**Background**

Builders of atmospheric wafer-handling tools need a 300 mm wafer prealigner to stand beside their robot. The robot sets down a wafer with an unknown centre and notch angle; the prealigner finds both, corrects both and hands the wafer back. We are a small precision machining and assembly shop, and expect to build 150 a year.

**Goals**

- Take wafers of 100 to 300 mm. The largest is 0.775 mm thick and weighs 128 g.
- Accept 300 mm wafers up to 12 mm off centre, and 100 mm wafers up to 4 mm.
- Return the wafer within ±0.05 mm of centre and ±0.1° of the angle asked for.
- Finish within 6 s of the robot's withdrawal.
- Leave the robot 3 mm of free lift at hand-over.
- Touch only the wafer's back.
- Keep a turning wafer held if the power fails.
- Allow yearly service without unbolting the machine from its host.

**Constraints**

- Envelope 310 x 190 x 195 mm high, everything included. Mass 6 kg at most.
- The host has a plain plate with four M4 threads at 273.6 x 146 mm. The machine's front stays free; all connections are at the rear.
- The host supplies 24 V DC at 6 A at most, of which we may draw 3 A, and vacuum of 41 to 80 kPa below atmosphere. It talks over RS-232 on a nine-pin D-sub; power comes on a three-contact D-sub.
- Clean air, 15 to 35 °C. Air leaving the machine must do so at least 100 mm below the wafer.
- Cost to make: €5,000 at most. There is no budget for moulds or dies, and one fitter builds each machine by hand.

The designer's answer:

**What the wafer allows**

The largest wafer weighs only 1.3 N, so strength hardly matters. Grip does. The wafer's inertia is ½ x 0.128 x 0.15² = 0.00144 kg m², and only suction on its back can turn it.

I hold it at the middle, so that the edge runs free through a sensor. The chuck is Ø50. It can't grow much, because the supports that lift the wafer come within 27.9 mm of the axis. Its grooves cover about 880 mm², which at 41 kPa gives 36 N. At a mean radius of 16.6 mm and an assumed friction of 0.18 that holds 0.108 N m. I therefore limit the drive to 0.08 N m whenever the chuck has vacuum. The wafer alone then reaches 120 rpm in 0.00144 x 12.6 / 0.08 = 0.23 s, which is quick enough.

**One direction is enough**

To centre a wafer I could put the whole spindle on a cross slide, but then its motor, belt and vacuum line would travel too. I could also lift the wafer and move it in x and y. The chuck can already turn any offset into one direction, so a single slide does the work of two. Three pins lift the wafer, shift it along x and set it down.

The pins stand on a Ø76.2 circle and carry Ø7.8 silicone cups. With a 100 mm wafer 4 mm off centre, a cup reaches 38.1 + 4 + 3.9 = 46 mm from the wafer's centre, still under the wafer, whose 32.5 mm flat lies 47.3 mm out. The shift is ±7.5 mm, so one stroke from end to end corrects 15 mm. The lift has 10 mm: the cups wait 3 mm under the chuck's face and hand over 3 mm above it.

The pins stand on a yoke that passes round the spindle housing and is open toward the sensor. A duct milled in its underside brings their vacuum.

**Seeing the edge from 46 to 162 mm**

Those are the radii that off-centre wafers sweep. A fixed sensor would need 116 mm of pixels and as long a sheet of light. I use a 28.7 mm line array in a C-shaped head and drive the head to the wafer's radius. Its middle reaches 45.9 to 150.9 mm, and it sees 14.35 mm each way, more than the 12 mm asked for plus a 1 mm notch.

Diverging light would turn a change in wafer height into a change in radius. One LED therefore sits at the focus of a parabolic mirror, and parallel light falls past the edge. The throat is 13.9 mm high.

**Drives**

A motor in line with the spindle would block its lower end, where the vacuum enters. So the motor stands beside it, with a 64:16 toothed belt. A 28 frame motor of 0.02 N m would give 0.02 x 4 x 0.95 = 0.076 N m, under my limit before any seal drags. The 42 frame motor gives 0.24 N m. A code disc on the spindle itself gives 92,160 steps a turn, so the belt's stretch stays out of the measurement.

The spindle is turned and ground from 303 stainless. It runs in two angular contact bearings at the ends of a 40 mm housing, with a 55 N wave spring for preload.

To hold the cost, the three slides use the same size of ball rail, the same 28 frame motor, the same milled drive block and the same pair of bearings. The pins' screws have a lead of 1 mm: they lock themselves, so a raised wafer stays up without power, and push with 0.02 x 2π / 0.001 x 0.32 = 40 N. The sensor has 105 mm to cross, so its lead is 2 mm, for 100 mm/s.

Polyurethane bumpers end every stroke. They give 0.3 mm before the carriage meets metal.

**One deck, built on the bench**

One fitter has to build and try the mechanism before it is closed up. Every axis therefore hangs on or stands on one 6 mm deck, which goes onto the base on four turned pillars. In steel the deck would add about 1 kg and take the machine over 6 kg, so deck, base and side plates are 6061 aluminium.

At 150 a year without tooling, most of the aluminium pieces are milled or turned. Faces and holes that must agree are cut in one set-up: motor pilot with bearing seat, rail pins with drive pins. The shop's work then replaces the fitter's alignment. The chuck is lapped and hard anodised. The cover is one sheet of 1 mm 304, laser cut, folded and welded at the corners. Its 12 mm corner facets leave the host's M4 screws free: their axes lie 4 mm outside, and a head's radius is 3.5 mm.

Motors, rails, screws, bearings, belt, optics, valves and connectors are bought. Three circuit boards are stacked on the base, and the amplifier board hangs under the deck; two small ones sit in the head.

**Air and vacuum**

Air has to go down, away from the wafer, but the host's plate is plain. A 40 mm fan draws air in through the vents and top slots, and blows it through eight Ø9.5 holes into a 4 mm deep plenum in the base's underside. It leaves at the foot of the front plate.

The chuck's valve is normally open, so the chuck keeps its vacuum when power fails. The pins' valve is normally closed, so open cups can't bleed it.

**Order of assembly**

The spindle cartridge and the three screw drives come first. Cartridge, rails, stops and switches go on the deck, then the sensor head, shift stage, belt drive, lift stage, yoke and amplifier board. Boards, manifold and fan go on the base. The rear plate follows, then the deck, front plate and cover, and last the chuck, from above.

**Check against the brief**

- Wafers of 100 to 300 mm: met; the sensor's middle reaches radii of 45.9 to 150.9 mm.
- Offsets: met, with 14.35 mm of view each way and 15 mm of shift.
- ±0.05 mm and ±0.1°: to be tested. Pixels are 14 µm and the pins move in 0.5 µm steps.
- 6 s: to be tested. The planned moves add up to about 4.5 s, without valve delays.
- Robot's lift: met; 153.4 − 148.5 − 0.775 = 4.1 mm is free under the head's arm, and 3 mm is asked for.
- Back contact only: met; only chuck and cups touch the wafer, and the head's neck stands 22.9 mm outside the nominal edge, beyond the 12 mm of offset.
- Held on power failure: met on the chuck for as long as the host's vacuum lasts, since its valve opens without power. On raised pins the wafer only rests by its weight.
- Service in place: met; three chuck screws free the chuck, and cover and front plate then come off.
- Envelope: met, 280 x 169 x 173 mm of the 310 x 190 x 195 mm allowed.
- Mass: 5.2 kg by estimate, to be weighed.
- Host's plate and plugs: met; four Ø4.5 holes lie at 273.6 x 146 mm, and all connections are at the rear.
- Current: 2 A planned, behind a 2.5 A fuse; to be measured.
- Vacuum: to be tested; the grip is worked out at the weakest supply, 41 kPa.
- 15 to 35 °C: to be tested at the warm end.
- Air outlet: met, 141 mm below the wafer, where 100 mm would do. It is unfiltered.
- €5,000: not costed. The shared slide drive, the folded cover and the absence of tooling serve it, but bought parts, machining and the fitter's hours must be priced before release.

The weakest point is grip. Comparators cut the torque at 0.093 to 0.107 N m, just under the 0.108 N m the chuck holds, and that rests on an assumed friction. I must measure it on an anodised chuck before release; if it is under 0.18, comparators and drive limit have to come down. The LED's place is the second: 0.2 mm off focus could misread an offset by an estimated 0.06 mm, so each head is mapped against a standing wafer's edge. Firmware is still to be written, and some pin orders must be checked against data sheets before boards are ordered.

design.py (build123d, millimetres) builds the pieces and their assembly, and ends with product, the parts list, where each made piece names the folder of its shop programs. Its other words: bodies: what moves as one, the first standing still; joins: how the copies of a body hold; joints: a tree, each at 0 in the pose drawn; after: joints that move first; stops: copies that meet at the end of a range; couples: gears, screws, belts and cables; cables: drawn only; order: each copy with the way it comes from, and how far; show: about six seconds of the product at work; stands: false if it is held, hung or bolted down; mounted: what a wall, door or bench holds; along: threaded on before the wire is fixed; in_place: wound, tied or threaded where it sits; carries: the load of its use; yearly: how many are made in a year; spec: the ratings, loads, sizes and flows of such a product; drives: what moves each axis; tools: tool points with their payload; unit: two parts of one bought reducer or screw; harnesses: wires and cables with their ends, holds and runs, cut to length. Part 1 of 4:

FILE: design.py
"""Wafer prealigner for 100 to 300 mm wafers: vacuum chuck, three pins that lift and shift, travelling edge sensor."""
import math

from build123d import *


UP, DOWN, RIGHT, LEFT, BACK, FRONT = (0, 0, 1), (0, 0, -1), (1, 0, 0), (-1, 0, 0), (0, 1, 0), (0, -1, 0)
ON_FLOOR = (Align.CENTER, Align.CENTER, Align.MIN)
BOTH = (-1, 1)

# Metric screws, by thread diameter
PITCH = {2: 0.4, 2.5: 0.45, 3: 0.5, 4: 0.7, 5: 0.8}
CLEARANCE = {2: 2.4, 2.5: 2.9, 3: 3.4, 4: 4.5}  # ISO 273 medium
CLOSE_FIT = {2: 2.2, 3: 3.2}  # ISO 273 fine
COUNTERBORE = {2.5: 5, 3: 6}
CAP_HEAD = {2: (3.8, 1.5), 2.5: (4.5, 2), 3: (5.5, 2.5), 4: (7, 3)}  # ISO 4762: head diameter, key

# Shop sizes
SINK = 3.2  # depth of a counterbore for M3
CORNER_R, TIGHT_R = 3.5, 2.5  # inside corners of milled outlines
EDGE_R, TIP_R = 2, 1  # their outside corners
SWEEP_R = 10
LEAD_IN, END_CHAMFER, BROKEN_EDGE = 0.3, 0.5, 0.2  # chamfers on seats, shaft ends and rims
SPIGOT_PLAY, SEAT_GRIP = 0.04, 0.01  # on the diameter
CHIP_ROOM = 1  # drilled past a reamer
POINT = 0.19  # length of a 140 degree drill point, for each mm of diameter
DOWEL_D, DOWEL_L = 2.5, 8
DOWEL_DEEP = DOWEL_L / 2 + 0.5
DOWEL_TIGHT, DOWEL_SLIP = 2.48, 2.52  # reamers
LOCATOR_L, LOCATOR_OUT = 6, 1.5  # pins that a part is pushed against, and how far they stand out
LOCATOR_DEEP = LOCATOR_L - LOCATOR_OUT + 0.5
STUD_L = 5  # of a hexagon spacer

# Body
LENGTH, WIDTH, HEIGHT = 280, 152.4, 140
FACET = 12  # the upright corners are cut back to clear the mounting screws
BASE_T, BASE_R = 6, 2.5
MOUNT_D, MOUNT_X, MOUNT_Y = 4.5, 136.8, 73
PANEL_X = 115  # half the bare length of a side plate
SEAM = 0.2
SCREW_XS = (-102.5, 0, 102.5)
SIDE_SINK = 2.6
SIDE_T = 5
SIDE_Y = WIDTH / 2 - SIDE_T
TONGUE_X = 126.5  # the side plates go on under the cover's flanges
TONGUE_T = SIDE_T - 1.25  # leaves 0.25 under each flange, for the scatter of the folds
RELIEF_D = 4
EDGE_THREAD, TOP_THREAD = 9, 6.5  # depth in the edges of base and deck, and of the side plates

# Deck, which carries the mechanism
DECK_Z, DECK_T = 94.5, 6
DECK_TOP = DECK_Z + DECK_T
SIDE_SCREW_ZS = (BASE_T / 2, DECK_Z + DECK_T / 2)
DECK_L, DECK_FACET = 276, 8.5

# Pillars, which carry the deck and locate it on the base
PILLARS = [(127 * a, 65.5 * b) for a in BOTH for b in BOTH]
PILLAR_D, PILLAR_SEAT, PILLAR_TAP = 8, 1.5, 8
PILLAR_L = DECK_Z - BASE_T + 2 * PILLAR_SEAT

# Cover
SHEET, BEND_R = 1, 1
SKIRT_Z = 6.5
SIDE_H = HEIGHT - SHEET
TOP_SCREW_Y = 73.8
TOP_SLOT = (4, CLEARANCE[3])  # under the screws' heads
FLANGE_SCREW_X, FLANGE_SCREW_ZS = 121.7, (18, 126.5)
FLANGE_SEAM = 0.4
FLANGE_HOLE_D = 3.8  # takes the scatter of three folds
VENTS, VENT_PITCH = 17, 6.4
VENT_W, VENT_L, VENT_Z = 3.2, 76.4, 51.2
PIN_SLOT_L, PIN_SLOT_W = 22.4, 9.5
HEAD_SLOT_W, HEAD_SLOT_END = 14.3, 130
HUB_HOLE_D = 36  # under the chuck

# Plugs in the rear plate. D-sub shells E and A to IEC 60807: x, post pitch, width inside the shell, window
DSUBS = {"host": (-31.5, 24.99, 16.9, 22), "power": (-76.7, 33.32, 25.2, 29.5)}
DSUB_Z, DSUB_WINDOW_H, DSUB_WINDOW_R = 44, 11.5, 2.5
DSUB_H, DSUB_FLANGE_H, DSUB_NOSE = 8.3, 12.5, 5.9
JACK_L = 4.8
HOST_PINS = [(2.77 * (k - 2), 1.42) for k in range(5)] + [(2.77 * (k - 1.5), -1.42) for k in range(4)]
POWER_PINS = [(6.86 * k, 0) for k in (-1, 0, 1)]
DSUB_WALL = 1.5  # what is left of the plate before a plug's flange
DSUB_RECESS_END, DSUB_RECESS_H = 4, 14.5  # the recess for that flange: past each post, and high
HOST_TAIL, POWER_TAIL = 8, 12  # solder cups

# Vacuum inlet in the rear plate
INLET_X, INLET_Z = DSUBS["host"][0], 70.7
INLET_D, INLET_HOLE_D, INLET_OUT = 8, 8.2, 15
INLET_HEX, INLET_NUT_T = 11, 2.4

# Chuck
CHUCK_X, CHUCK_FACE = -63.8, 145.5
CHUCK_D, CHUCK_T = 50, 5
CHUCK_RELIEF = 0.5  # of its back, outside the spindle's flange
PORT_D, WELL_D = 3, 6.5
GROOVE_W = 1.5
GROOVE_DEEP = 0.6
GROOVE_RS = [7.8 + 3.1 * k for k in range(6)]
SPOKE_ANGLE = 95.5
SHORT_GROOVES = {1: 34, 2: 38}  # rings that stop short of the screws: degrees each side of a spoke

# The steel bushes under the chuck's screws
BUSH_R, BUSH_ANGLE = 12.5, SPOKE_ANGLE - 60
BUSH_D, BUSH_PITCH = 7, 0.5
BUSH_BORE, BUSH_SLOT_W = 4, 1.2
BUSH_SLOTS = (50, 102, 88)
BUSH_FLOOR, BUSH_SLOT_DEEP = 2.5, 0.8
BUSH_SINK = 0.2  # under both faces of the chuck
BUSH_L = CHUCK_T - 2 * BUSH_SINK

# Spindle, measured down from its flange's face
FLANGE_Z = CHUCK_FACE - CHUCK_T
FLANGE_D, FLANGE_T = 33, 5
PILOT_D, PILOT_H, PILOT_DEEP = 8, 2, 2.3
SHOULDER, SHOULDER_D = 6, 13
JOURNAL_D, JOURNAL_L = 10.004, 6.5  # 10 k5
WAIST_D, UNDERCUT = 9.7, 0.9
THREAD_FROM, LOCK_PITCH = 47.8, 0.75
THREAD_RELIEF = (8.9, 1.6)  # diameter, width
DISC_FROM, PULLEY_BORE, SEAT_NECK_D = 54, 8, 7.7  # the seat of code disc and pulley
NOSE_FROM, NOSE_D, NOSE_NECK_D = 75, 6, 5.7
SPINDLE_L, NOSE_TAPER = 89.5, 1.2
WAIST_RAMP = 1
UPPER_BORE, LOWER_BORE, BORE_STEP = 5.6, 3.8, 52.5  # the vacuum's way, drilled from both ends
ORING_BORE, ORING_CORD = 10, 1.5
ORING_GROOVE, ORING_GROOVE_R, ORING_GROOVE_W = 1.15, 5.9, 2

# Spindle housing
SPINDLE_BEARING = (10, 13.8, 22, 6)  # 7900, two back to back: bore, over the inner ring, outside, width
BALL_D, BALL_CIRCLE, RACE_D = 3, 16, 3.2
HOUSING_D, HOUSING_BORE, HOUSING_H = 28, 18, FLANGE_Z - SHOULDER - DECK_Z
SLIDING_SEAT_D = 22.01  # 22 G6, for the lower outer ring; the upper one lies in 22 H6
WAVES, WAVE_DS, WAVE_T = 3, (17, 21.6), 0.3  # the spring that preloads the pair
WAVE_FREE, WAVE_FITTED, WAVE_PRESSED = 2.8, 1.6, 0.15
HOUSING_FLANGE_D, HOUSING_FLANGE_T, HOUSING_SCREW_R = 46, 4, 19.5
SLEEVE_BORE, SLEEVE_L = 10.1, HOUSING_H - 2 * SPINDLE_BEARING[3]
SPACER_T = 2
BEARING_NUT_D, BEARING_NUT_T = 18, 5.2

# Spindle encoder: a reflective code disc on the spindle, and its read head under the deck
DISC_D, DISC_T, DISC_HUB_D, DISC_H = 42, 1, 16, 4.5
DISC_Z, DISC_SCREW_Z = FLANGE_Z - DISC_FROM - DISC_H, (DISC_H - DISC_T) / 2
READER_W, READER_YS, READER_H = 16, (13, 31), 6.5  # it reads across a gap of 1.5
READER_SCREWS = [(5 * s, 27) for s in BOTH]

# Servo motors: frame, length, encoder, shaft, screw square, thread; NEMA 17 and 11 faces
BIG_MOTOR = (42, 41, 14, 21, 31, 3)
SMALL_MOTOR = (28, 33, 12, 15, 23, 2.5)
MOTOR_PILOT_D, MOTOR_TAP = 22, 5
MOTOR_SHAFT_D, FLAT = 5, 0.5
ENCODER_STEP, LEADS_AT = 1.5, 5

# Chuck drive, a GT2 belt
BELT_PITCH, BELT_W, BELT_TEETH = 2, 6, 90
BELT_LINE, BELT_BACK = 0.25, 0.65  # pitch line and back, over a pulley's tips
TOOTH_R, TOOTH_SINK = 0.55, 0.2
BIG_TEETH, SMALL_TEETH = 64, 16
BELT_CENTRES = 47.5
SLACKEN, TAKE_UP = 3.5, 1.5  # the motor slides in, for the belt to pass its flange, and out
PULLEY_H, PULLEY_HUB_H, PULLEY_RIM = 16, 7, 1
BIG_HUB_D, SMALL_HUB_D = 16, 13
PULLEY_Z = DISC_Z - PULLEY_H
POSTS = [(x, 26 * s) for x in (20, 63) for s in BOTH]  # from the spindle's axis
POST_L = 28
MOTOR_PLATE_T, MOTOR_PLATE_R = 4, 5
NOSE_HOLE_D, BELT_GATE = 22, 12
MOTOR_PLATE_SIDE = [(-18, 14), (16, 31), (69, 31)]
PILOT_SLOT_W = MOTOR_PILOT_D + 0.2
MOTOR_PLATE_Z = DECK_Z - POST_L - MOTOR_PLATE_T
WASHER = (3.2, 7, 0.5)  # ISO 7089

# Rotary union, measured down from the motor plate
UNION_D, UNION_L = 18, 19.5
UNION_FLANGE_D, UNION_FLANGE_T, UNION_SCREW_R = 38, 4.8, 14.5
KEEPER_D, KEEPER_L, KEEPER_THREAD = 4, 5, 6  # its shoulder screws
UNION_HOLE_D = KEEPER_D + 1.4  # it floats by 0.7 each way
UNION_BEARING = (6, 8.2, 13, 5)  # 686
COLLAR_D, COLLAR_H = 17, 2
SEAL_FROM = UNION_BEARING[3] - COLLAR_H
SEAL_D, SEAL_T = 12, 3
SEAL_MOUTH_D, SEAL_LEAD_IN = 12.3, 0.4
UNION_ROOM_D, UNION_ROOM = NOSE_D + 2, SPINDLE_L - (FLANGE_Z - MOTOR_PLATE_Z) + 2

# Size 9 ball rails, and the slides on them
RAIL_W, RAIL_H, RAIL_PITCH = 9, 6.5, 20
RAIL_GRIP = 3  # under a screw's head
RAIL_LOCATOR_END = 8
RUNNER_L, RUNNER_W, RUNNER_H = 40, 20, 10
RUNNER_HOLES, RUNNER_TAP = [(8 * a, 7.5 * b) for a in BOTH for b in BOTH], 3  # as sold; a screw goes in 2.5
SLIDE_HALF = RUNNER_W / 2 + 1.5
SLIDE_T, SLIDE_GRIP = 12, 3.5
DATUM_SIDE = {"shift": -1, "lift": 1, "sensor": 1}  # the ground reference side of rail and runner
DATUM_L, DATUM_H, DATUM_BACK = 26, 3, RUNNER_W / 2 + 3  # a carriage's shoulder, which lies against that side
STRIKER_FROM, STRIKER_REACH = 20.5, 23  # its ribs beyond the runner's wipers, which meet the stops
LUG_T, LUG_W = 10, 20  # carries the nut

# Stops at the ends of the rails
OVERRUN = 0.3  # a bumper gives this much, and then the carriage meets metal
BUMPER_L, BUMPER_W, BUMPER_T = 10, 3, 2
BUMPER_SINK, BUMPER_SEAT_R = BUMPER_T - OVERRUN, 1.6
RAIL_STOP_W, RAIL_STOP_T, RAIL_STOP_H, RAIL_STOP_GRIP = 18, 9.5, 9.5, 5
RAIL_STOP_SCREWS = [(5.6, 5 * s) for s in BOTH]

# Screw drive, the same on all three slides, measured from the motor's face
AXIS_H = 16
DRIVE_W, DRIVE_L = 18, 42
DRIVE_FLANGE_T, DRIVE_FLOOR_T, DRIVE_WALL_T = 4, 6.5, 12
DRIVE_SCREWS = (10, 24)
DRIVE_LOCATORS, DRIVE_SIDE = (8, 40), {"shift": -1, "lift": -1, "sensor": 1}  # the pins that a block's side is pushed against
PILOT_SINK, COUPLING_HOLE_D = 2.2, 16
COUPLING_AT, COUPLING_L, COUPLING_D = 6.5, 18, 14
COUPLING_SCREWS = (3.5, 14.5)
SCREW_BEARING = (4, 6.9, 13, 5)  # 724 in the drive, 624 at the tail
SEAT_FROM = DRIVE_L - DRIVE_WALL_T
SEAT_MOUTH_D, ABUTMENT_D = 14, 10.5
PAIR_FROM = SEAT_FROM - 0.5  # the pair stands proud of its seat, for the retainer to clamp
SEAT_TO = PAIR_FROM + 2 * SCREW_BEARING[3]
LOCKNUT_T, SPARE_THREAD = 2, 0.5
LOCK_FROM = PAIR_FROM - 2 * LOCKNUT_T - SPARE_THREAD
RETAINER_T, RETAINER_R, RETAINER_SQUARE = 3, 1.5, 13
LEAD_D, LEAD_END_D = 6, 3
LEAD_FROM, SHORT_SCREW_END = 17, 82
PIN_LEAD, SENSOR_LEAD = 1, 2  # mm a turn
NUT_NEAREST = {"shift": 50, "sensor": 46}  # at one end of the stroke; at the other, a key reaches the nut's screws
NUT_D, NUT_L, NUT_FLANGE_T = 9, 16, 3
NUT_HOLE_D, NUT_SCREW, NUT_TAP = 9.4, 7, 6.2  # the nut finds its screw before it is tightened

# Pins
PIN_R = 38.1
PINS = [(PIN_R * math.cos(math.radians(a)), PIN_R * math.sin(math.radians(a))) for a in (90, 210, 330)]
CUP_D, CUP_TOP = 7.8, 143.5
SHIFT = 7.5  # each way along the slots
LIFT_DOWN, LIFT_UP = 2.5, 7.5

# A pin's stem
CUP_H = 4
STEM_D = 5
STEM_SCREW, STEM_THREAD, STEM_CHAMFER = 4, 6.2, 0.45
STEM_NECK_D, STEM_NECK_L = 3, 1.3
STEM_FLATS, STEM_FLAT_ZS = 4, (2, 6)
STEM_BORE, STEM_BORE_L, TIP_BORE = 1.8, 15, 1.2
NIPPLE = [(1.2, 0), (1.2, 1), (1.55, 1), (1.55, 1.3), (1.15, 2), (TIP_BORE / 2, 2)]  # the barb that holds a cup

# Yoke and its duct, from the spindle's axis
YOKE_Z, YOKE_T, YOKE_HALF = 118.5, 8.5, 5.5
YOKE_TOP = YOKE_Z + YOKE_T
DUCT = [PINS[0], (PINS[1][0], PIN_R), PINS[1], PINS[2]]
DUCT_W, DUCT_H = 2, 2
LID_W, LID_T, LID_PLAY = 6.4, 0.5, 0.4
YOKE_GAP, YOKE_TAB_W = 1, 2 * DATUM_BACK  # to the spindle housing; the tab that lies on the lift slide
DUCT_Z, ELBOW_THREAD, ELBOW_BORE_L = 3, 3.9, 8  # its port

# The lift's vane on the yoke, from the spindle's axis
VANE_SCREWS = [(x, 40.9) for x in (5, 10.5)]
VANE_X, VANE_Y = sum(x for x, _ in VANE_SCREWS) / 2, 45.2
VANE_W, VANE_FOOT, VANE_DROP = 9.8, 7.3, 20
VANE_L, VANE_BLADE, VANE_LAND = 20, 8, 3

# Shift stage under the deck
SHIFT_X, SHIFT_Y = -97.5, -40  # middle of the rail
SHIFT_SCREW_Y, SHIFT_FLAG_Y = -56, -58
SHIFT_LUG_X = -72
NUT_RELIEF_L, NUT_RELIEF_W, NUT_RELIEF_R = 4.6, 2.6, 2.2  # in the carriage's side, for the nut's tail
SHIFT_MOTOR_X = SHIFT_LUG_X + NUT_FLANGE_T + SHIFT + NUT_NEAREST["shift"]

# Lift stage on the shift carriage
LIFT_FACE_X, LIFT_Y, LIFT_Z = -123, 12, 87  # middle of the rail
LIFT_PLATE_L, LIFT_PLATE_T = 76, 6
LIFT_PLATE_EDGES = (-12, 38, 66)  # from the rail: rear edge, front edge, tip of the ear
LIFT_CLAMP_Y, LIFT_CLAMP_Z, LIFT_TAB = 33, 57, (13, 31)  # the clamp of the motor's cable, and its tab: height, and tip from the rail
LIFT_PLATE_YS, LIFT_PLATE_TAP = (-45.5, -36), 8.5  # its screws
DOWELS = [(LIFT_FACE_X, y + 5.5 * s, DECK_Z - AXIS_H - 3 * s) for y, s in zip(LIFT_PLATE_YS, BOTH)]
LIFT_SCREW_Y, LIFT_MOTOR_Z = -14, 54
LIFT_RUNNER_Z = LIFT_Z - (LIFT_UP - LIFT_DOWN) / 2
LIFT_LUG_Z = 105
YOKE_SCREWS, YOKE_TAP = [(LIFT_FACE_X + AXIS_H, LIFT_Y + 4 * s) for s in BOTH], 6.5
YOKE_DOWELS = [(LIFT_FACE_X + AXIS_H, LIFT_Y + 10 * s) for s in BOTH]
NOTCH_X, NOTCH_YS, NOTCH_R = -85, (-29, 55), 6  # in the deck

# Sensor head
HEAD_X, NECK = 67, 19  # the neck's middle and length
HEAD_L, HEAD_W = 63.5, 12.7
HEAD_R, THROAT_R = 2.5, 3.2
JAW_TOP, ARM_Z, ARM_TOP = 139.5, 153.4, 166
NOSE_STEP = 3.2
CAP_L, CAP_H, CAP_R = 58, 6.7, 2.5
CAP_X = (NECK - HEAD_L) / 2
TRAVEL = 52.5  # each way

# Optics, from the neck's middle. One point-source LED shines down on a flat mirror, which folds its light up to one
# parabolic mirror. The LED is at that mirror's focus, so one sheet of parallel light falls through the slits on all pixels.
# Each head is mapped by stepping its slide past a standing wafer's edge; the map, kept on the processor board, takes out the scatter of the LED's place.
OPTIC_X, LAMP_Y = -32.4, 3.75
CELL_L, CELL_W, CELL_R, CELL_FLOOR = 32.4, 9.6, 2.2, 1  # the pocket in the arm
CELL_DEEP = ARM_TOP - ARM_Z - CELL_FLOOR
SLIT_L, SLIT_W = 31, 3.5
OPTIC_PLAY, GLASS_R = 0.1, 1.6
WINDOW_SIZE, WINDOW_T = (CELL_L - OPTIC_PLAY, CELL_W - OPTIC_PLAY), 0.3
FOLD_L, FOLD_YS, FOLD_T = 26, (0.8, WINDOW_SIZE[1] / 2), 0.5  # flush with the window's edge
MIRROR_L, MIRROR_W, MIRROR_H = 36, 4, 4.7
MIRROR_FOCUS, MIRROR_SAG, MIRROR_SEAT = 18.7, 3.6, 5.4  # its focal length, its vertex over its lands, and their ledges under the arm's top
LAMP_SEAT = 0.5  # the lamp board lies this deep between the cell's walls, which locate the LED
JAW_T = 4
FILTER_SIZE, FILTER_T = (33, 6), 1

# Line array, Hamamatsu S11639: a 24-pin DIP with rows 10.16 apart, located by a channel under the jaw
ARRAY_L, ARRAY_W, ARRAY_H, ARRAY_STAND, PIXELS_L = 41.6, 9.1, 2.7, 1.5, 28.7
ARRAY_PINS, ARRAY_PITCH, ARRAY_ROWS, ARRAY_HOLE_D = 12, 2.54, 10.16, 0.8
CHANNEL_DEEP, CHANNEL_XS = 1, (-57, -10)

# Fastenings and wire way of the head, from the neck's middle
DETECTOR_SCREWS, DETECTOR_SPACER = [(-12, -11.5), (-11, 30), (5.5, 30)], 8
DETECTOR_Z = DECK_TOP + RUNNER_H + SLIDE_T + DETECTOR_SPACER
LAMP_SCREW = (-11.2, 2.2)
BOARD_TAP, SPACER_TAP, THROAT_GAP = 4.2, 6, 0.6
STRIP_YS, WING_X, WING_Y, TAB_W = (-7.5, 9.5), -15, 34, 8  # edges of the detector board
FOOT_SCREWS, FOOT_TAP = (-6, 6), 7.5
FOOT_LOCATORS = [(7 * s, -(HEAD_W + DOWEL_D) / 2) for s in BOTH]
CAP_SCREW_SINK, CAP_TAP, CAP_LOCATOR_X = 7, 4.3, 4.2
CAP_ROOF, CAP_WALL, CAP_ROOM_R = 1.5, 1.2, 1.6
CAP_ROOM_XS = (CAP_X - CAP_L / 2 + 1, -3)
WIRE_BORE_X, WIRE_BORE_D = -5.5, 3.6
OUTLET_Z, OUTLET_D, OUTLET_L = JAW_TOP - 3, 3.5, 4.6
WIRE_BORE_L = ARM_TOP - OUTLET_Z + 2
LINER_BORE, LINER_COLLAR, LINER_GRIP = 2.4, 0.5, 0.1  # the bush in that outlet
LINER_GROOVES = (-1.7, -3.4)

# Sensor slide on the deck
SENSOR_X, SENSOR_Y = 55, -20  # middle of the rail
SENSOR_SCREW_Y, SENSOR_FLAG_Y = -42, 36
SENSOR_LUG_X, SENSOR_LUG_R = 42, 2.2
SENSOR_TONGUE_T = 4  # carries the striker, and passes under the yoke
SENSOR_MOTOR_X = SENSOR_LUG_X - NUT_FLANGE_T - TRAVEL - NUT_NEAREST["sensor"]
FOOT_Z = DECK_TOP + RUNNER_H + SLIDE_T
TAIL_X, TAIL_T, TAIL_FLOAT = 112, 8, 0.5
TAIL_SCREW, TAIL_TAP = 6, 6.5
TAIL_JOURNAL_D = 4.005  # 4 k5
SERVICE_X, SERVICE_D = 22, 7  # in the deck: the slide brings the screws of cap and head over it in turn
LOOP_YS = (18, 50)  # the head's cable: its moving and its fixed leg

# Clamps at both ends of the two cables that flex
CLAMP_L, CLAMP_W, CLAMP_T, CLAMP_R = 16, 8, 6, 1.5
CLAMP_SCREW, CLAMP_TAP = 5, 5.5
HEAD_GROOVE, MOTOR_GROOVE = (3.6, 2.8), (4.9, 3.9)  # as wide as the cable, and lower, so that it is squeezed
BASE_CLAMP = (-52, 47)

# End stop, under the far end of the head's slot
STOP_SCREWS = [(3.5, y) for y in (2, 12)]
STOP_T, STOP_YS, STOP_H = 8.5, (-11, 17), 18

# Home switches and their flags
SWITCH_HOLES, SWITCH_TAB_T = [(2.5 * s, 8.5) for s in BOTH], 2
SWITCH_L, SWITCH_W, SWITCH_H, SWITCH_GAP, SWITCH_FLOOR = 12, 6, 9, 3.2, 3
FLAG_SCREW, FLAG_TAP, FLAG_TOP, FLAG_DROP = 2.5, 5, 3, 12
LONG_FLAG_L = 34  # the sensor's: it cuts its beam for as long as the head's neck is within 26.5 of the end of its slot

# Boards: three stacked on the base, one under the deck
BOARD_T, BOARD_END = 1.6, 122
STACK_SPACERS, HANGING_SPACER = (5, 20, 10), 7
STACK_ZS = [BASE_T + sum(STACK_SPACERS[:k + 1]) + k * BOARD_T for k in range(3)]
AMPLIFIER_Z = DECK_Z - HANGING_SPACER
BOARD_W, STACK_L, AMPLIFIER_L = 124, 110, 86
BOARD_HOLE_X, BOARD_HOLE_Y = 105, 58
STACK_HOLES = [(x, BOARD_HOLE_Y * s) for x in (17, BOARD_HOLE_X) for s in BOTH]
AMPLIFIER_HOLES = [(x, BOARD_HOLE_Y * s) for x in (41, BOARD_HOLE_X) for s in BOTH]

# Memory module and ribbon, behind the vents
MEMORY_X, MEMORY_L, MEMORY_H = 117, 98, 14
HEADER_X, HEADER_Y = 116, -31.5
HEADER_L, HEADER_W = 58.4, 9
HEADER_FLOOR, HEADER_TAIL = 2.5, 3
PLUG_L, PLUG_W, PLUG_H, RELIEF_H = 55.4, 6, 10.5, 4
RIBBON_ROWS, RIBBON_T = 20, 1

# Stacking bus, under and over the middle board
BUSES = [(39, 56), (39, -56)]
BUS_ROWS, BUS_PITCH, BUS_PIN = 12, 2.54, 0.64
BUS_SOCKET_H = 7.1

# Sockets that hang from the amplifier board: reference, JST series, x, y, way of the row. No two plugs have the same size
SOCKETS = {"power": ("J1", "VH", 62, 50, RIGHT),
           "shift": ("J2", "PH", 48, -40.5, BACK),
           "vacuum": ("J3", "PH", 48, -16, BACK),
           "chuck": ("J4", "PH", 48, 9.5, BACK),
           "lift": ("J5", "PH", 48, 38, BACK),
           "sensor": ("J6", "PH", 69, -42, RIGHT),
           "fan": ("J7", "PH", 40.5, -28, BACK),
           "home": ("J8", "PH", 88, 48, RIGHT)}

# The two measuring cables pass the bridges by, and end on the motion board
MOTION_SOCKETS = {"head": ("J3", "PH", 84, 36, LEFT), "angle": ("J4", "PH", 28, 46, RIGHT)}

# Wiring: other sockets and pads, notches in the deck, tie mounts and the earth screw
HOST_SOCKET = (BOARD_END - STACK_L + 6.5, 40)
HEAD_SOCKET = (HEAD_X + 7, LOOP_YS[0])
LAMP_PADS, LAMP_FEED = (HEAD_X - 11, -2.4), (HEAD_X + WIRE_BORE_X, 16)
WIRE_NOTCHES = [(-92, -SIDE_Y), (50, -SIDE_Y), (72, SIDE_Y), (SOCKETS["home"][2], SIDE_Y)]
WIRE_NOTCH_W = 10
BASE_MOUNT, HANGING_MOUNT = (-24, 45), (-25, 48)
DECK_MOUNTS = [(x, -63.5) for x in (-50, 20)] + [(x, 64) for x in (-20, 57)]
WALL_MOUNT = (10, SIDE_Y, 58)
MOUNT_SIZE, MOUNT_H = 12.7, 3.5
EARTH_X, EARTH_Y, EARTH_LUG_T = -55, 63, 0.7
LOCK_WASHER = (3.2, 6, 0.4)  # DIN 6798 A, pressed flat

# Vacuum manifold, from the middle of its port face
MANIFOLD_X, MANIFOLD_Y = -63, -23
MANIFOLD_L, MANIFOLD_W, MANIFOLD_T = 52, 47, 14
MANIFOLD_SCREWS = [(13, -19), (-22, -5)]
PIN_PORT, CHUCK_PORT, SUPPLY_PORT, PORT_Z = -15, 8, 18, 6
FITTING, PORT_THREAD, PORT_TAP = 5, 4, 5.2  # M5 ports: diameter, length of a stud, depth of the thread
VALVE_Y, GALLERY_Y = -34, -40
GALLERY_MOUTH = (-MANIFOLD_L / 2, GALLERY_Y, PORT_Z)
GALLERY_D, GALLERY_L, GALLERY_TAP = 4.2, MANIFOLD_L / 2 + SUPPLY_PORT + 2, 7.3
PASSAGE_D, PASSAGE_L = 3.5, 1.5 - VALVE_Y
FEED_D, FEED_OFF = 2, 2.5
GAUGES = [(PIN_PORT, -6 * VENT_PITCH - MANIFOLD_Y), (CHUCK_PORT, -5 * VENT_PITCH - MANIFOLD_Y)]  # each switch is set through a vent

# Vacuum fittings
GAUGE_L, GAUGE_W, GAUGE_H, TRIMMER_Z = 13, 9, 22, 15
VALVE_H, VENT_BOSS_H, VENT_THREAD, FILTER_L = 27, 3, 3, 18
BARB_HEX_H, BARB_L = 3, 6
ELBOW_AXIS, ELBOW_REACH = 4, 4

# Fan. It draws air in by the vents and the slots under the wafer, and blows it down into a plenum in the base's underside.
# That opens by two notches at the foot of the front plate, so the machine can be bolted to a plain plate.
FAN_X, FAN_Y = -15, -43
FAN_SIZE, FAN_T = 40, 20
FAN_SQUARE, FAN_BORE = 32, 38
FAN_SCREWS = [(FAN_X + FAN_SQUARE / 2 * s, FAN_Y + FAN_SQUARE / 2 * s) for s in BOTH]
FAN_HUB_D, FAN_BLADES, FAN_STRUTS = 20, 7, 4
EXHAUST_HOLES, EXHAUST_D, EXHAUST_R = 8, 9.5, 14.3
PLENUM_X, PLENUM_Y, PLENUM_H = 64, -15, 4  # half its width, its rear wall, its depth
PLENUM_LAND = 9  # left standing round each thread


def at(point, way=UP, x=None):
    """A place whose z axis points that way."""
    return Plane(origin=point, x_dir=x, z_dir=way).location


def circle_of(radius, count, start=0):
    return [(radius * math.cos(math.radians(start + 360 * k / count)), radius * math.sin(math.radians(start + 360 * k / count))) for k in range(count)]


def square_of(side):
    return [(side / 2 * a, side / 2 * b) for a in BOTH for b in BOTH]


def rail_holes(stroke):
    count = int((RUNNER_L + stroke - 10) // RAIL_PITCH) + 1
    return [RAIL_PITCH * (k - (count - 1) / 2) for k in range(count)]


def rail_stops(slide):
    """Places on a rail's frame, x away from the rail. The sensor's far end has the end stop instead."""
    return [Rot(0, 0, angle) * Pos(STRIKER_REACH + STROKE[slide] / 2 + OVERRUN, 0) for angle in ((180,) if slide == "sensor" else (180, 0))]


def rail_locators(slide):
    """The two pins that a rail's reference side is pushed against."""
    return [(((RUNNER_L + STROKE[slide]) / 2 - RAIL_LOCATOR_END) * s, (RAIL_W + DOWEL_D) / 2 * DATUM_SIDE[slide]) for s in BOTH]


def drive_locators(slide):
    """The two pins that set a drive block parallel to its rail: one set-up reams their holes and the rail's."""
    return [((DRIVE_W + DOWEL_D) / 2 * DRIVE_SIDE[slide], -AXIS_H, z) for z in DRIVE_LOCATORS]


def pitch_radius(teeth):
    return teeth * BELT_PITCH / math.tau


# Places. Rails run along their x and stand on their z = 0; drives run along their z and stand on their -y.
SLIDES = ("shift", "lift", "sensor")
STROKE = {"shift": 2 * SHIFT, "lift": LIFT_DOWN + LIFT_UP, "sensor": 2 * TRAVEL}
RAIL_AT = {"shift": at((SHIFT_X, SHIFT_Y, DECK_Z), DOWN, RIGHT),
           "lift": at((LIFT_FACE_X, LIFT_Y, LIFT_Z), RIGHT, UP),
           "sensor": at((SENSOR_X, SENSOR_Y, DECK_TOP), UP, RIGHT)}
RUNNER_AT = {**RAIL_AT, "lift": RAIL_AT["lift"] * Pos(LIFT_RUNNER_Z - LIFT_Z, 0, 0)}
DRIVE_AT = {"shift": at((SHIFT_MOTOR_X, SHIFT_SCREW_Y, DECK_Z - AXIS_H), LEFT, BACK),
            "lift": at((LIFT_FACE_X + AXIS_H, LIFT_SCREW_Y, LIFT_MOTOR_Z), UP, FRONT),
            "sensor": at((SENSOR_MOTOR_X, SENSOR_SCREW_Y, DECK_TOP + AXIS_H), RIGHT, BACK)}
NUT_AT = {"shift": DRIVE_AT["shift"] * Pos(0, 0, NUT_NEAREST["shift"] + SHIFT),
          "lift": at((LIFT_FACE_X + AXIS_H, LIFT_SCREW_Y, LIFT_LUG_Z + LUG_T + NUT_FLANGE_T), DOWN, FRONT),
          "sensor": DRIVE_AT["sensor"] * Pos(0, 0, NUT_NEAREST["sensor"] + TRAVEL)}
RAIL_STOP_AT = {slide: [RAIL_AT[slide] * place for place in rail_stops(slide)] for slide in SLIDES}
TAIL_LOCATOR = (TAIL_X + TAIL_T / 2, SENSOR_SCREW_Y + (LUG_W + DOWEL_D) / 2)
FLAG_AT = {"shift": at((LIFT_FACE_X + LUG_T / 2, SHIFT_FLAG_Y, DECK_Z - AXIS_H), FRONT, LEFT),
           "sensor": at((SENSOR_LUG_X + LUG_T / 2, SENSOR_FLAG_Y, DECK_TOP + AXIS_H), BACK, LEFT)}
FLAG_SPARE = 8.5  # of the sensor's flag, left before its beam at the bumper; the pins home at mid-slot
SWITCH_AT = {"shift": at((LIFT_FACE_X + LUG_T, SHIFT_FLAG_Y - SHEET / 2, DECK_Z), DOWN, RIGHT),
             "lift": at((CHUCK_X + VANE_X, VANE_Y + SHEET / 2, DECK_TOP), UP, RIGHT),
             "sensor": at((SENSOR_LUG_X + TRAVEL + FLAG_SPARE, SENSOR_FLAG_Y + SHEET / 2, DECK_TOP), UP, RIGHT)}
STOP_AT = Pos(HEAD_X + NECK / 2 + TRAVEL + OVERRUN, 0, DECK_TOP)
CLAMP_AT = [Pos(SENSOR_LUG_X + LUG_T / 2, y, z) for y, z in zip(LOOP_YS, (FOOT_Z, DECK_TOP))]
MOTOR_CLAMP_AT = [at((LIFT_FACE_X, LIFT_CLAMP_Y, LIFT_CLAMP_Z), RIGHT, UP), Pos(*BASE_CLAMP, BASE_T)]
CLAMP_SCREWS = [(0, CLAMP_SCREW * s) for s in BOTH]
DSUB_AT = {port: at((sizes[0], WIDTH / 2 - DSUB_WALL, DSUB_Z), BACK, LEFT) for port, sizes in DSUBS.items()}
INLET_AT = at((INLET_X, WIDTH / 2, INLET_Z), BACK, UP)
MANIFOLD_AT = Pos(MANIFOLD_X, MANIFOLD_Y, BASE_T)
FAN_AT = at((FAN_X, FAN_Y, BASE_T + FAN_T), DOWN, RIGHT)
CHUCK_MOTOR_AT = Pos(CHUCK_X + BELT_CENTRES, 0, MOTOR_PLATE_Z)
PORT_AT = {x: MANIFOLD_AT * at((x, 0, PORT_Z), BACK) for x in (PIN_PORT, CHUCK_PORT, SUPPLY_PORT)}
UNION_PORT_AT = at((CHUCK_X, 0, MOTOR_PLATE_Z - UNION_L), DOWN, BACK)
TIE_AT = [Pos(*BASE_MOUNT, BASE_T), at((*HANGING_MOUNT, DECK_Z), DOWN, RIGHT), *[Pos(x, y, DECK_TOP) for x, y in DECK_MOUNTS], at(WALL_MOUNT, FRONT, RIGHT)]
BOARD_AT = {**{f"{name} board": Pos(BOARD_END, 0, z) for name, z in zip(("Processor", "Interface", "Motion"), STACK_ZS)},
            "Amplifier board": at((BOARD_END, 0, AMPLIFIER_Z), DOWN, RIGHT),
            "Detector board": Pos(HEAD_X, 0, DETECTOR_Z), "Lamp board": at((HEAD_X, 0, ARM_TOP - LAMP_SEAT + BOARD_T), DOWN, RIGHT)}
HEADER_AT = [Pos(HEADER_X, HEADER_Y, STACK_ZS[2] + BOARD_T), at((BOARD_END - HEADER_W, HEADER_Y, AMPLIFIER_Z - BOARD_T - HEADER_W / 2), RIGHT, UP)]
ELBOW_AT = at((CHUCK_X + PINS[1][0], PIN_R + YOKE_HALF, YOKE_Z + DUCT_Z), BACK, DOWN)


# Features, for use inside BuildPart

def block(xs, ys, zs, mode=Mode.ADD):
    with Locations((sum(xs) / 2, sum(ys) / 2, sum(zs) / 2)):
        Box(abs(xs[1] - xs[0]), abs(ys[1] - ys[0]), abs(zs[1] - zs[0]), mode=mode)


def boss(points, way, d, length, mode=Mode.ADD):
    with Locations(*[at(point, way) for point in points]):
        Cylinder(d / 2, length, align=ON_FLOOR, mode=mode)


def drill(points, way, d, depth):
    boss(points, way, d, depth, Mode.SUBTRACT)


def drill_point(points, way, d):
    with Locations(*[at(point, way) for point in points]):
        Cone(d / 2, 0, POINT * d, align=ON_FLOOR, mode=Mode.SUBTRACT)


def tap(points, way, d, depth, run_out=3):
    """A blind thread; its core hole goes run_out pitches deeper."""
    drill(points, way, d, depth)
    drill(points, way, d - PITCH[d], depth + run_out * PITCH[d])


def ream(points, way, d, depth):
    """A blind fit; its drill goes deeper than the reamer, and leaves its point."""
    core = round(d - 0.1, 1)
    drill(points, way, d, depth)
    drill(points, way, core, depth + CHIP_ROOM)
    drill_point([Vector(point) + Vector(way) * (depth + CHIP_ROOM) for point in points], way, core)


def counterbore(points, way, d, through, sink=SINK):
    drill(points, way, CLEARANCE[d], through)
    drill(points, way, COUNTERBORE[d], sink)


def bore(mouth, way, d, depth):
    """An H7 seat with its lead-in."""
    drill([mouth], way, d, depth)
    with Locations(at(mouth, way)):
        Cone(d / 2 + LEAD_IN, d / 2, LEAD_IN, align=ON_FLOOR, mode=Mode.SUBTRACT)


def level(points, z):
    return [(x, y, z) for x, y in points]


def outline(corners, plane=Plane.XY):
    """A closed sketch through corners (u, v) or (u, v, radius)."""
    area = sum(a[0] * b[1] - b[0] * a[1] for a, b in zip(corners, corners[1:] + corners[:1]))
    with BuildSketch(plane) as sketch:
        Polygon(*[corner[:2] for corner in corners[::1 if area > 0 else -1]], align=None)
        for u, v, *radius in corners:
            if radius:
                fillet(sketch.vertices().sort_by_distance((u, v, 0))[0], radius[0])
    return sketch.sketch


def turn(corners, mode=Mode.ADD):
    """Revolves corners (r, z) about z."""
    revolve(outline(corners, Plane.XZ), Axis.Z, mode=mode)


def hexagon(across, z, height, mode=Mode.ADD):
    extrude(outline(circle_of(across / math.sqrt(3), 6), Plane.XY.offset(z)), height, mode=mode)


def pad(centre, length, width, radius, height, mode=Mode.ADD):
    """A rounded rectangle, raised from its centre's level."""
    with BuildSketch(Plane(origin=centre)) as sketch:
        RectangleRounded(length, width, radius)
    extrude(sketch.sketch, height, mode=mode)


def pocket(centre, length, width, radius, height):
    pad(centre, length, width, radius, height, Mode.SUBTRACT)


def plan(place, points):
    """Where points of a placed piece lie in the product's x and y."""
    return [tuple((place * Pos(*point)).position)[:2] for point in points]


# Frame and cover

def base_outline():
    """The side plates stand in its two notches."""
    with BuildSketch() as sketch:
        RectangleRounded(LENGTH, WIDTH, BASE_R)
        with GridLocations(0, WIDTH, 1, 2):
            Rectangle(2 * PANEL_X + SEAM, 2 * SIDE_T, mode=Mode.SUBTRACT)
    return sketch.sketch


def base_threads():
    return STACK_HOLES + plan(MANIFOLD_AT, MANIFOLD_SCREWS) + FAN_SCREWS + [(EARTH_X, EARTH_Y)]


def plenum_outline():
    """Open toward the front. A rib holds the thread of the front plate's middle screw, and a land each upright thread."""
    land, front = PLENUM_LAND / 2, -WIDTH / 2
    half = [(land, EDGE_THREAD + land - SIDE_Y, CORNER_R), (land, front, CORNER_R), (PLENUM_X, front, CORNER_R), (PLENUM_X, PLENUM_Y, SWEEP_R)]
    room = outline(half + [(-x, y, r) for x, y, r in reversed(half)])
    with BuildSketch() as sketch:
        add(room)
        with Locations(*base_threads()):
            Circle(land, mode=Mode.SUBTRACT)
    return sketch.sketch


def make_base():
    with BuildPart() as part:
        extrude(base_outline(), BASE_T)
        extrude(plenum_outline(), PLENUM_H, mode=Mode.SUBTRACT)
        with GridLocations(2 * PANEL_X + SEAM, 2 * SIDE_Y, 2, 2):
            Hole(RELIEF_D / 2)  # corner reliefs under the cover
        with GridLocations(2 * MOUNT_X, 2 * MOUNT_Y, 2, 2):
            Hole(MOUNT_D / 2)
        for s in BOTH:
            tap([(x, SIDE_Y * s, BASE_T / 2) for x in SCREW_XS], (0, -s, 0), 2.5, EDGE_THREAD)
        drill(level(base_threads(), 0), UP, 3, BASE_T)
        drill(level(plan(MOTOR_CLAMP_AT[1], CLAMP_SCREWS), 0), UP, 2, BASE_T)
        with Locations((FAN_X, FAN_Y)), PolarLocations(EXHAUST_R, EXHAUST_HOLES, 180 / EXHAUST_HOLES):
            Hole(EXHAUST_D / 2)
        for mouth in level(PILLARS, BASE_T):
            bore(mouth, DOWN, PILLAR_D, PILLAR_SEAT)
        counterbore(level(PILLARS, 0), UP, 3, BASE_T)
    return part.part


def make_pillar():
    """Its faced ends set the deck's height, and their spigots its place."""
    r, spigot = PILLAR_D / 2, (PILLAR_D - SPIGOT_PLAY) / 2
    end = [(0, 0), (spigot - BROKEN_EDGE, 0), (spigot, BROKEN_EDGE), (spigot, 2 * PILLAR_SEAT), (r, 2 * PILLAR_SEAT + WAIST_RAMP)]
    with BuildPart() as part:
        turn(end + [(across, PILLAR_L - z) for across, z in reversed(end)])
        tap([(0, 0, 0)], UP, 3, PILLAR_TAP)
        tap([(0, 0, PILLAR_L)], DOWN, 3, PILLAR_TAP)
    return part.part


def side_plate():
    """Lies on its inner face, with y up. The cover's flanges lie in the rebates at its ends."""
    with BuildPart() as part:
        block((-PANEL_X, PANEL_X), (0, SIDE_H), (0, SIDE_T))
        end = [(PANEL_X, 0), (PANEL_X, BASE_T + CORNER_R, CORNER_R), (TONGUE_X, BASE_T + CORNER_R, TIP_R), (TONGUE_X, SIDE_H)]
        extrude(outline(end + [(-x, *rest) for x, *rest in reversed(end)]), TONGUE_T)
        counterbore([(x, z, SIDE_T) for x in SCREW_XS for z in SIDE_SCREW_ZS], DOWN, 2.5, SIDE_T, SIDE_SINK)
        drill([(FLANGE_SCREW_X * s, z, 0) for s in BOTH for z in FLANGE_SCREW_ZS], UP, 3, SIDE_T)
        tap([(x, SIDE_H, TOP_SCREW_Y - SIDE_Y) for x in SCREW_XS], FRONT, 3, TOP_THREAD)
    return part.part


def make_front_plate():
    """The side plate with the fan's two outlets in its foot."""
    blank, width = side_plate(), PLENUM_X - PLENUM_LAND / 2
    with BuildPart() as part:
        add(blank)
        with BuildSketch(), GridLocations(width + PLENUM_LAND, 0, 2, 1):
            RectangleRounded(width, 2 * PLENUM_H, CORNER_R)
        extrude(amount=SIDE_T, mode=Mode.SUBTRACT)
    return part.part


def make_rear_plate():
    """The side plate with the three ports; its x runs against the product's."""
    blank = side_plate()
    with BuildPart() as part:
        add(blank)
        for x, posts, _, window in DSUBS.values():
            pocket((-x, DSUB_Z, 0), posts + 2 * DSUB_RECESS_END, DSUB_RECESS_H, TIGHT_R, SIDE_T - DSUB_WALL)
            with BuildSketch(), Locations((-x, DSUB_Z)):
                RectangleRounded(window, DSUB_WINDOW_H, DSUB_WINDOW_R)
                SlotCenterToCenter(posts, CLOSE_FIT[3])
            extrude(amount=SIDE_T, mode=Mode.SUBTRACT)
        drill([(-INLET_X, INLET_Z, 0)], UP, INLET_HOLE_D, SIDE_T)
    return part.part

def make_deck():
    with BuildPart() as part:
        with BuildSketch() as sketch:
            Rectangle(DECK_L, 2 * SIDE_Y)
            chamfer(sketch.vertices(), DECK_FACET)
            with Locations((-LENGTH / 2, sum(NOTCH_YS) / 2)):  # the lift stage and the pins' hose pass here
                RectangleRounded(LENGTH + 2 * NOTCH_X, NOTCH_YS[1] - NOTCH_YS[0], NOTCH_R, mode=Mode.SUBTRACT)
            with Locations(*WIRE_NOTCHES):
                RectangleRounded(WIRE_NOTCH_W, 2 * WIRE_NOTCH_W, CORNER_R, mode=Mode.SUBTRACT)
        extrude(amount=DECK_T)
        bore((CHUCK_X, 0, DECK_T), DOWN, HOUSING_D, DECK_T)
        for s in BOTH:
            tap([(x, SIDE_Y * s, DECK_T / 2) for x in SCREW_XS], (0, -s, 0), 2.5, EDGE_THREAD)
        for slide, z, way in (("shift", DECK_T, DOWN), ("sensor", 0, UP)):
            drill(level(plan(RAIL_AT[slide], [(x, 0) for x in rail_holes(STROKE[slide])]), 0), UP, 3, DECK_T)
            drill(level(plan(RAIL_AT[slide], rail_locators(slide)) + plan(DRIVE_AT[slide], drive_locators(slide)), 0), UP, DOWEL_TIGHT, DECK_T)
            for place in RAIL_STOP_AT[slide]:
                drill(level(plan(place, RAIL_STOP_SCREWS), 0), UP, 2.5, DECK_T)
            counterbore(level(plan(DRIVE_AT[slide], [(0, 0, a) for a in DRIVE_SCREWS]), z), way, 3, DECK_T)
        counterbore([(TAIL_X + TAIL_T / 2, SENSOR_SCREW_Y + TAIL_SCREW * s, 0) for s in BOTH], UP, 3, DECK_T)
        drill([(*TAIL_LOCATOR, 0)], UP, DOWEL_TIGHT, DECK_T)
        for mouth in level(PILLARS, 0):
            bore(mouth, UP, PILLAR_D, PILLAR_SEAT)
        counterbore(level(PILLARS, DECK_T), DOWN, 3, DECK_T)
        drill(level(plan(Pos(CHUCK_X, 0), circle_of(HOUSING_SCREW_R, 4, 45)) + AMPLIFIER_HOLES, 0), UP, 3, DECK_T)
        drill(level(plan(Pos(CHUCK_X, 0), POSTS), 0), UP, 4, DECK_T)
        drill(level(plan(STOP_AT, STOP_SCREWS), 0), UP, 2.5, DECK_T)
        drill([(SERVICE_X, 0, 0)], UP, SERVICE_D, DECK_T)
        for place in SWITCH_AT.values():
            drill(level(plan(place, SWITCH_HOLES), 0), UP, 2, DECK_T)
        drill(level(plan(CLAMP_AT[1], CLAMP_SCREWS) + plan(Pos(CHUCK_X, 0), READER_SCREWS), 0), UP, 2, DECK_T)
    return part.part


def cover_openings():
    with BuildSketch() as sketch:
        with Locations((CHUCK_X, 0)):
            Circle(HUB_HOLE_D / 2)
            Rectangle(HEAD_SLOT_END - CHUCK_X, HEAD_SLOT_W, align=(Align.MIN, Align.CENTER))
            with Locations(*PINS):
                SlotOverall(PIN_SLOT_L, PIN_SLOT_W)
        with Locations(*[(x, TOP_SCREW_Y * s) for x in SCREW_XS for s in BOTH]):
            SlotOverall(*TOP_SLOT)
    return sketch.sketch


def make_cover():
    """One sheet, its top at z = 0: both ends fold down, and their wings fold twice by 45 degrees and are welded to the top."""
    outer_r = BEND_R + SHEET
    slant = math.tan(math.radians(22.5))
    end_w = WIDTH - 2 * (FACET + outer_r * slant)
    with BuildPart() as part:
        with BuildSketch() as top:
            Rectangle(LENGTH, WIDTH)
            chamfer(top.vertices(), FACET)
            fillet(top.vertices(), outer_r)
        extrude(amount=SKIRT_Z - HEIGHT)
        with BuildSketch(Plane.XY.offset(-SHEET)) as room:
            Rectangle(LENGTH - 2 * SHEET, WIDTH - 2 * SHEET)
            chamfer(room.vertices(), FACET - SHEET * (1 - slant))
            fillet(room.vertices(), BEND_R)
            Rectangle(2 * (PANEL_X + FLANGE_SEAM), 2 * WIDTH)
        extrude(amount=-HEIGHT, mode=Mode.SUBTRACT)
        for s in BOTH:
            edge = LENGTH / 2 * s
            block((edge - outer_r * s, edge), (-WIDTH, WIDTH), (-SHEET, 0), Mode.SUBTRACT)  # bend reliefs
            block((edge - outer_r * s, edge), (-end_w / 2, end_w / 2), (-outer_r, 0), Mode.SUBTRACT)
            with BuildSketch(Plane.XZ), Locations((edge - outer_r * s, -outer_r)):
                Circle(outer_r)
                Circle(BEND_R, mode=Mode.SUBTRACT)
                Rectangle(outer_r, outer_r, align=(Align.MIN if s > 0 else Align.MAX, Align.MIN), mode=Mode.INTERSECT)
            extrude(amount=end_w / 2, both=True)
        extrude(cover_openings(), -SHEET, mode=Mode.SUBTRACT)
        with BuildSketch(Plane.YZ), Locations((0, VENT_Z - HEIGHT)), GridLocations(VENT_PITCH, 0, VENTS, 1):
            SlotOverall(VENT_L, VENT_W, rotation=90)
        extrude(amount=LENGTH, both=True, mode=Mode.SUBTRACT)
        drill([(FLANGE_SCREW_X * s, -WIDTH, z - HEIGHT) for s in BOTH for z in FLANGE_SCREW_ZS], BACK, FLANGE_HOLE_D, 2 * WIDTH)
    return part.part


# Chuck and spindle

def make_chuck():
    """Grips a SEMI M1 wafer by the middle of its back only, so that the edge runs free through the sensor."""
    with BuildPart() as part:
        boss([(0, 0, CHUCK_T)], DOWN, CHUCK_D, CHUCK_T - CHUCK_RELIEF)
        chamfer(part.edges().filter_by(GeomType.CIRCLE), BROKEN_EDGE)
        Cylinder(FLANGE_D / 2, CHUCK_RELIEF, align=ON_FLOOR)  # lapped parallel to the face, and clamped on the spindle's ground flange
        with BuildSketch(Plane.XY.offset(CHUCK_T)):
            for ring, radius in reversed(list(enumerate(GROOVE_RS))):
                if ring not in SHORT_GROOVES:
                    Circle(radius + GROOVE_W / 2)
                    Circle(radius - GROOVE_W / 2, mode=Mode.SUBTRACT)
            for ring, half in SHORT_GROOVES.items():
                with BuildLine(mode=Mode.PRIVATE):
                    arc = CenterArc((0, 0), GROOVE_RS[ring], -half, 2 * half)
                with PolarLocations(0, 3, SPOKE_ANGLE):
                    SlotArc(arc, GROOVE_W)
            with PolarLocations(GROOVE_RS[-1] / 2, 3, SPOKE_ANGLE):
                Rectangle(GROOVE_RS[-1], GROOVE_W)
            Circle(WELL_D / 2)
        extrude(amount=-GROOVE_DEEP, mode=Mode.SUBTRACT)
        drill([(0, 0, 0)], UP, PORT_D, CHUCK_T)
        drill([(0, 0, 0)], UP, PILOT_D, PILOT_DEEP)
        drill(level(circle_of(BUSH_R, 3, BUSH_ANGLE), 0), UP, BUSH_D, CHUCK_T)
    return part.part


def make_chuck_bush():
    """Screwed into the chuck with a sealing thread locker. It stops short of the flange, so the screw on its floor draws the chuck itself down."""
    with BuildPart() as part:
        Cylinder(BUSH_D / 2, BUSH_L, align=ON_FLOOR)
        chamfer(part.edges().filter_by(GeomType.CIRCLE), LEAD_IN)
        drill([(0, 0, 0)], UP, CLOSE_FIT[2], BUSH_L)
        drill([(0, 0, BUSH_FLOOR)], UP, BUSH_BORE, BUSH_L)
        block((-BUSH_D, BUSH_D), (-BUSH_SLOT_W / 2, BUSH_SLOT_W / 2), (BUSH_L - BUSH_SLOT_DEEP, BUSH_L), Mode.SUBTRACT)
    return part.part


def make_spindle():
    """Relieved between its two journals, so that the upper bearing is pressed over the two short seats only."""
    journal, waist, screw, relief, seat, nose = (d / 2 for d in (JOURNAL_D, WAIST_D, SPINDLE_BEARING[0], THREAD_RELIEF[0], PULLEY_BORE, NOSE_D))
    pilot, upper_end, lower_start = (PILOT_D - SPIGOT_PLAY) / 2, SHOULDER + JOURNAL_L, SHOULDER + HOUSING_H - JOURNAL_L
    with BuildPart() as part:
        turn([(0, PILOT_H), (pilot - LEAD_IN, PILOT_H), (pilot, PILOT_H - LEAD_IN), (pilot, 0),
              (FLANGE_D / 2 - LEAD_IN, 0), (FLANGE_D / 2, -LEAD_IN), (FLANGE_D / 2, LEAD_IN - FLANGE_T), (FLANGE_D / 2 - LEAD_IN, -FLANGE_T),
              (SHOULDER_D / 2, -FLANGE_T), (SHOULDER_D / 2, -SHOULDER), (journal, -SHOULDER), (journal, -upper_end),
              (waist, -upper_end - WAIST_RAMP), (waist, WAIST_RAMP - lower_start), (journal, -lower_start), (journal, THREAD_RELIEF[1] - THREAD_FROM),
              (relief, THREAD_RELIEF[1] - THREAD_FROM), (relief, -THREAD_FROM), (screw, -THREAD_FROM), (screw, END_CHAMFER - DISC_FROM),
              (screw - END_CHAMFER, -DISC_FROM), (seat, -DISC_FROM), (seat, LEAD_IN - NOSE_FROM), (seat - LEAD_IN, -NOSE_FROM),
              (nose, -NOSE_FROM), (nose, NOSE_TAPER - SPINDLE_L), (nose - END_CHAMFER, -SPINDLE_L), (0, -SPINDLE_L)])
        for r, z in ((waist, -SHOULDER), (SEAT_NECK_D / 2, -DISC_FROM), (NOSE_NECK_D / 2, -NOSE_FROM)):  # undercuts for the grinding wheel
            turn([(r, z), (r + 1, z), (r + 1, z - UNDERCUT), (r, z - UNDERCUT)], Mode.SUBTRACT)
        with BuildSketch():
            Circle(ORING_GROOVE_R + ORING_GROOVE_W / 2)
            Circle(ORING_GROOVE_R - ORING_GROOVE_W / 2, mode=Mode.SUBTRACT)
        extrude(amount=-ORING_GROOVE, mode=Mode.SUBTRACT)
        Hole(LOWER_BORE / 2)
        drill([(0, 0, PILOT_H)], DOWN, UPPER_BORE, PILOT_H + BORE_STEP)
        drill_point([(0, 0, -BORE_STEP)], DOWN, UPPER_BORE)
        block((-seat, seat), (seat - FLAT, seat), (-NOSE_FROM, PULLEY_HUB_H - NOSE_FROM), Mode.SUBTRACT)
        drill(level(circle_of(BUSH_R, 3, BUSH_ANGLE), 0), DOWN, 2, FLANGE_T)
    return part.part


def make_spindle_housing():
    """The upper bearing rests on its shoulder and sets the chuck's height. The lower one's outer ring slides, and a wave spring pushes it away from the other."""
    seat, width, outer, spigot = SPINDLE_BEARING[2] / 2, SPINDLE_BEARING[3], HOUSING_D / 2, (HOUSING_D - SPIGOT_PLAY) / 2
    sliding, spring_seat = SLIDING_SEAT_D / 2, width + WAVE_FITTED
    with BuildPart() as part:
        turn([(sliding, LEAD_IN), (sliding + LEAD_IN, 0), (outer - END_CHAMFER, 0), (spigot, END_CHAMFER), (spigot, DECK_T),
              (HOUSING_FLANGE_D / 2, DECK_T), (HOUSING_FLANGE_D / 2, DECK_T + HOUSING_FLANGE_T), (outer, DECK_T + HOUSING_FLANGE_T),
              (outer, HOUSING_H), (seat + LEAD_IN, HOUSING_H), (seat, HOUSING_H - LEAD_IN), (seat, HOUSING_H - width),
              (HOUSING_BORE / 2, HOUSING_H - width), (HOUSING_BORE / 2, spring_seat), (sliding, spring_seat)])
        drill(level(circle_of(HOUSING_SCREW_R, 4, 45), DECK_T), UP, CLEARANCE[3], HOUSING_FLANGE_T)
    return part.part


def make_spindle_spacer():
    with BuildPart() as part:
        Cylinder(SHOULDER_D / 2, SPACER_T, align=ON_FLOOR)
        Hole(SLEEVE_BORE / 2)
    return part.part
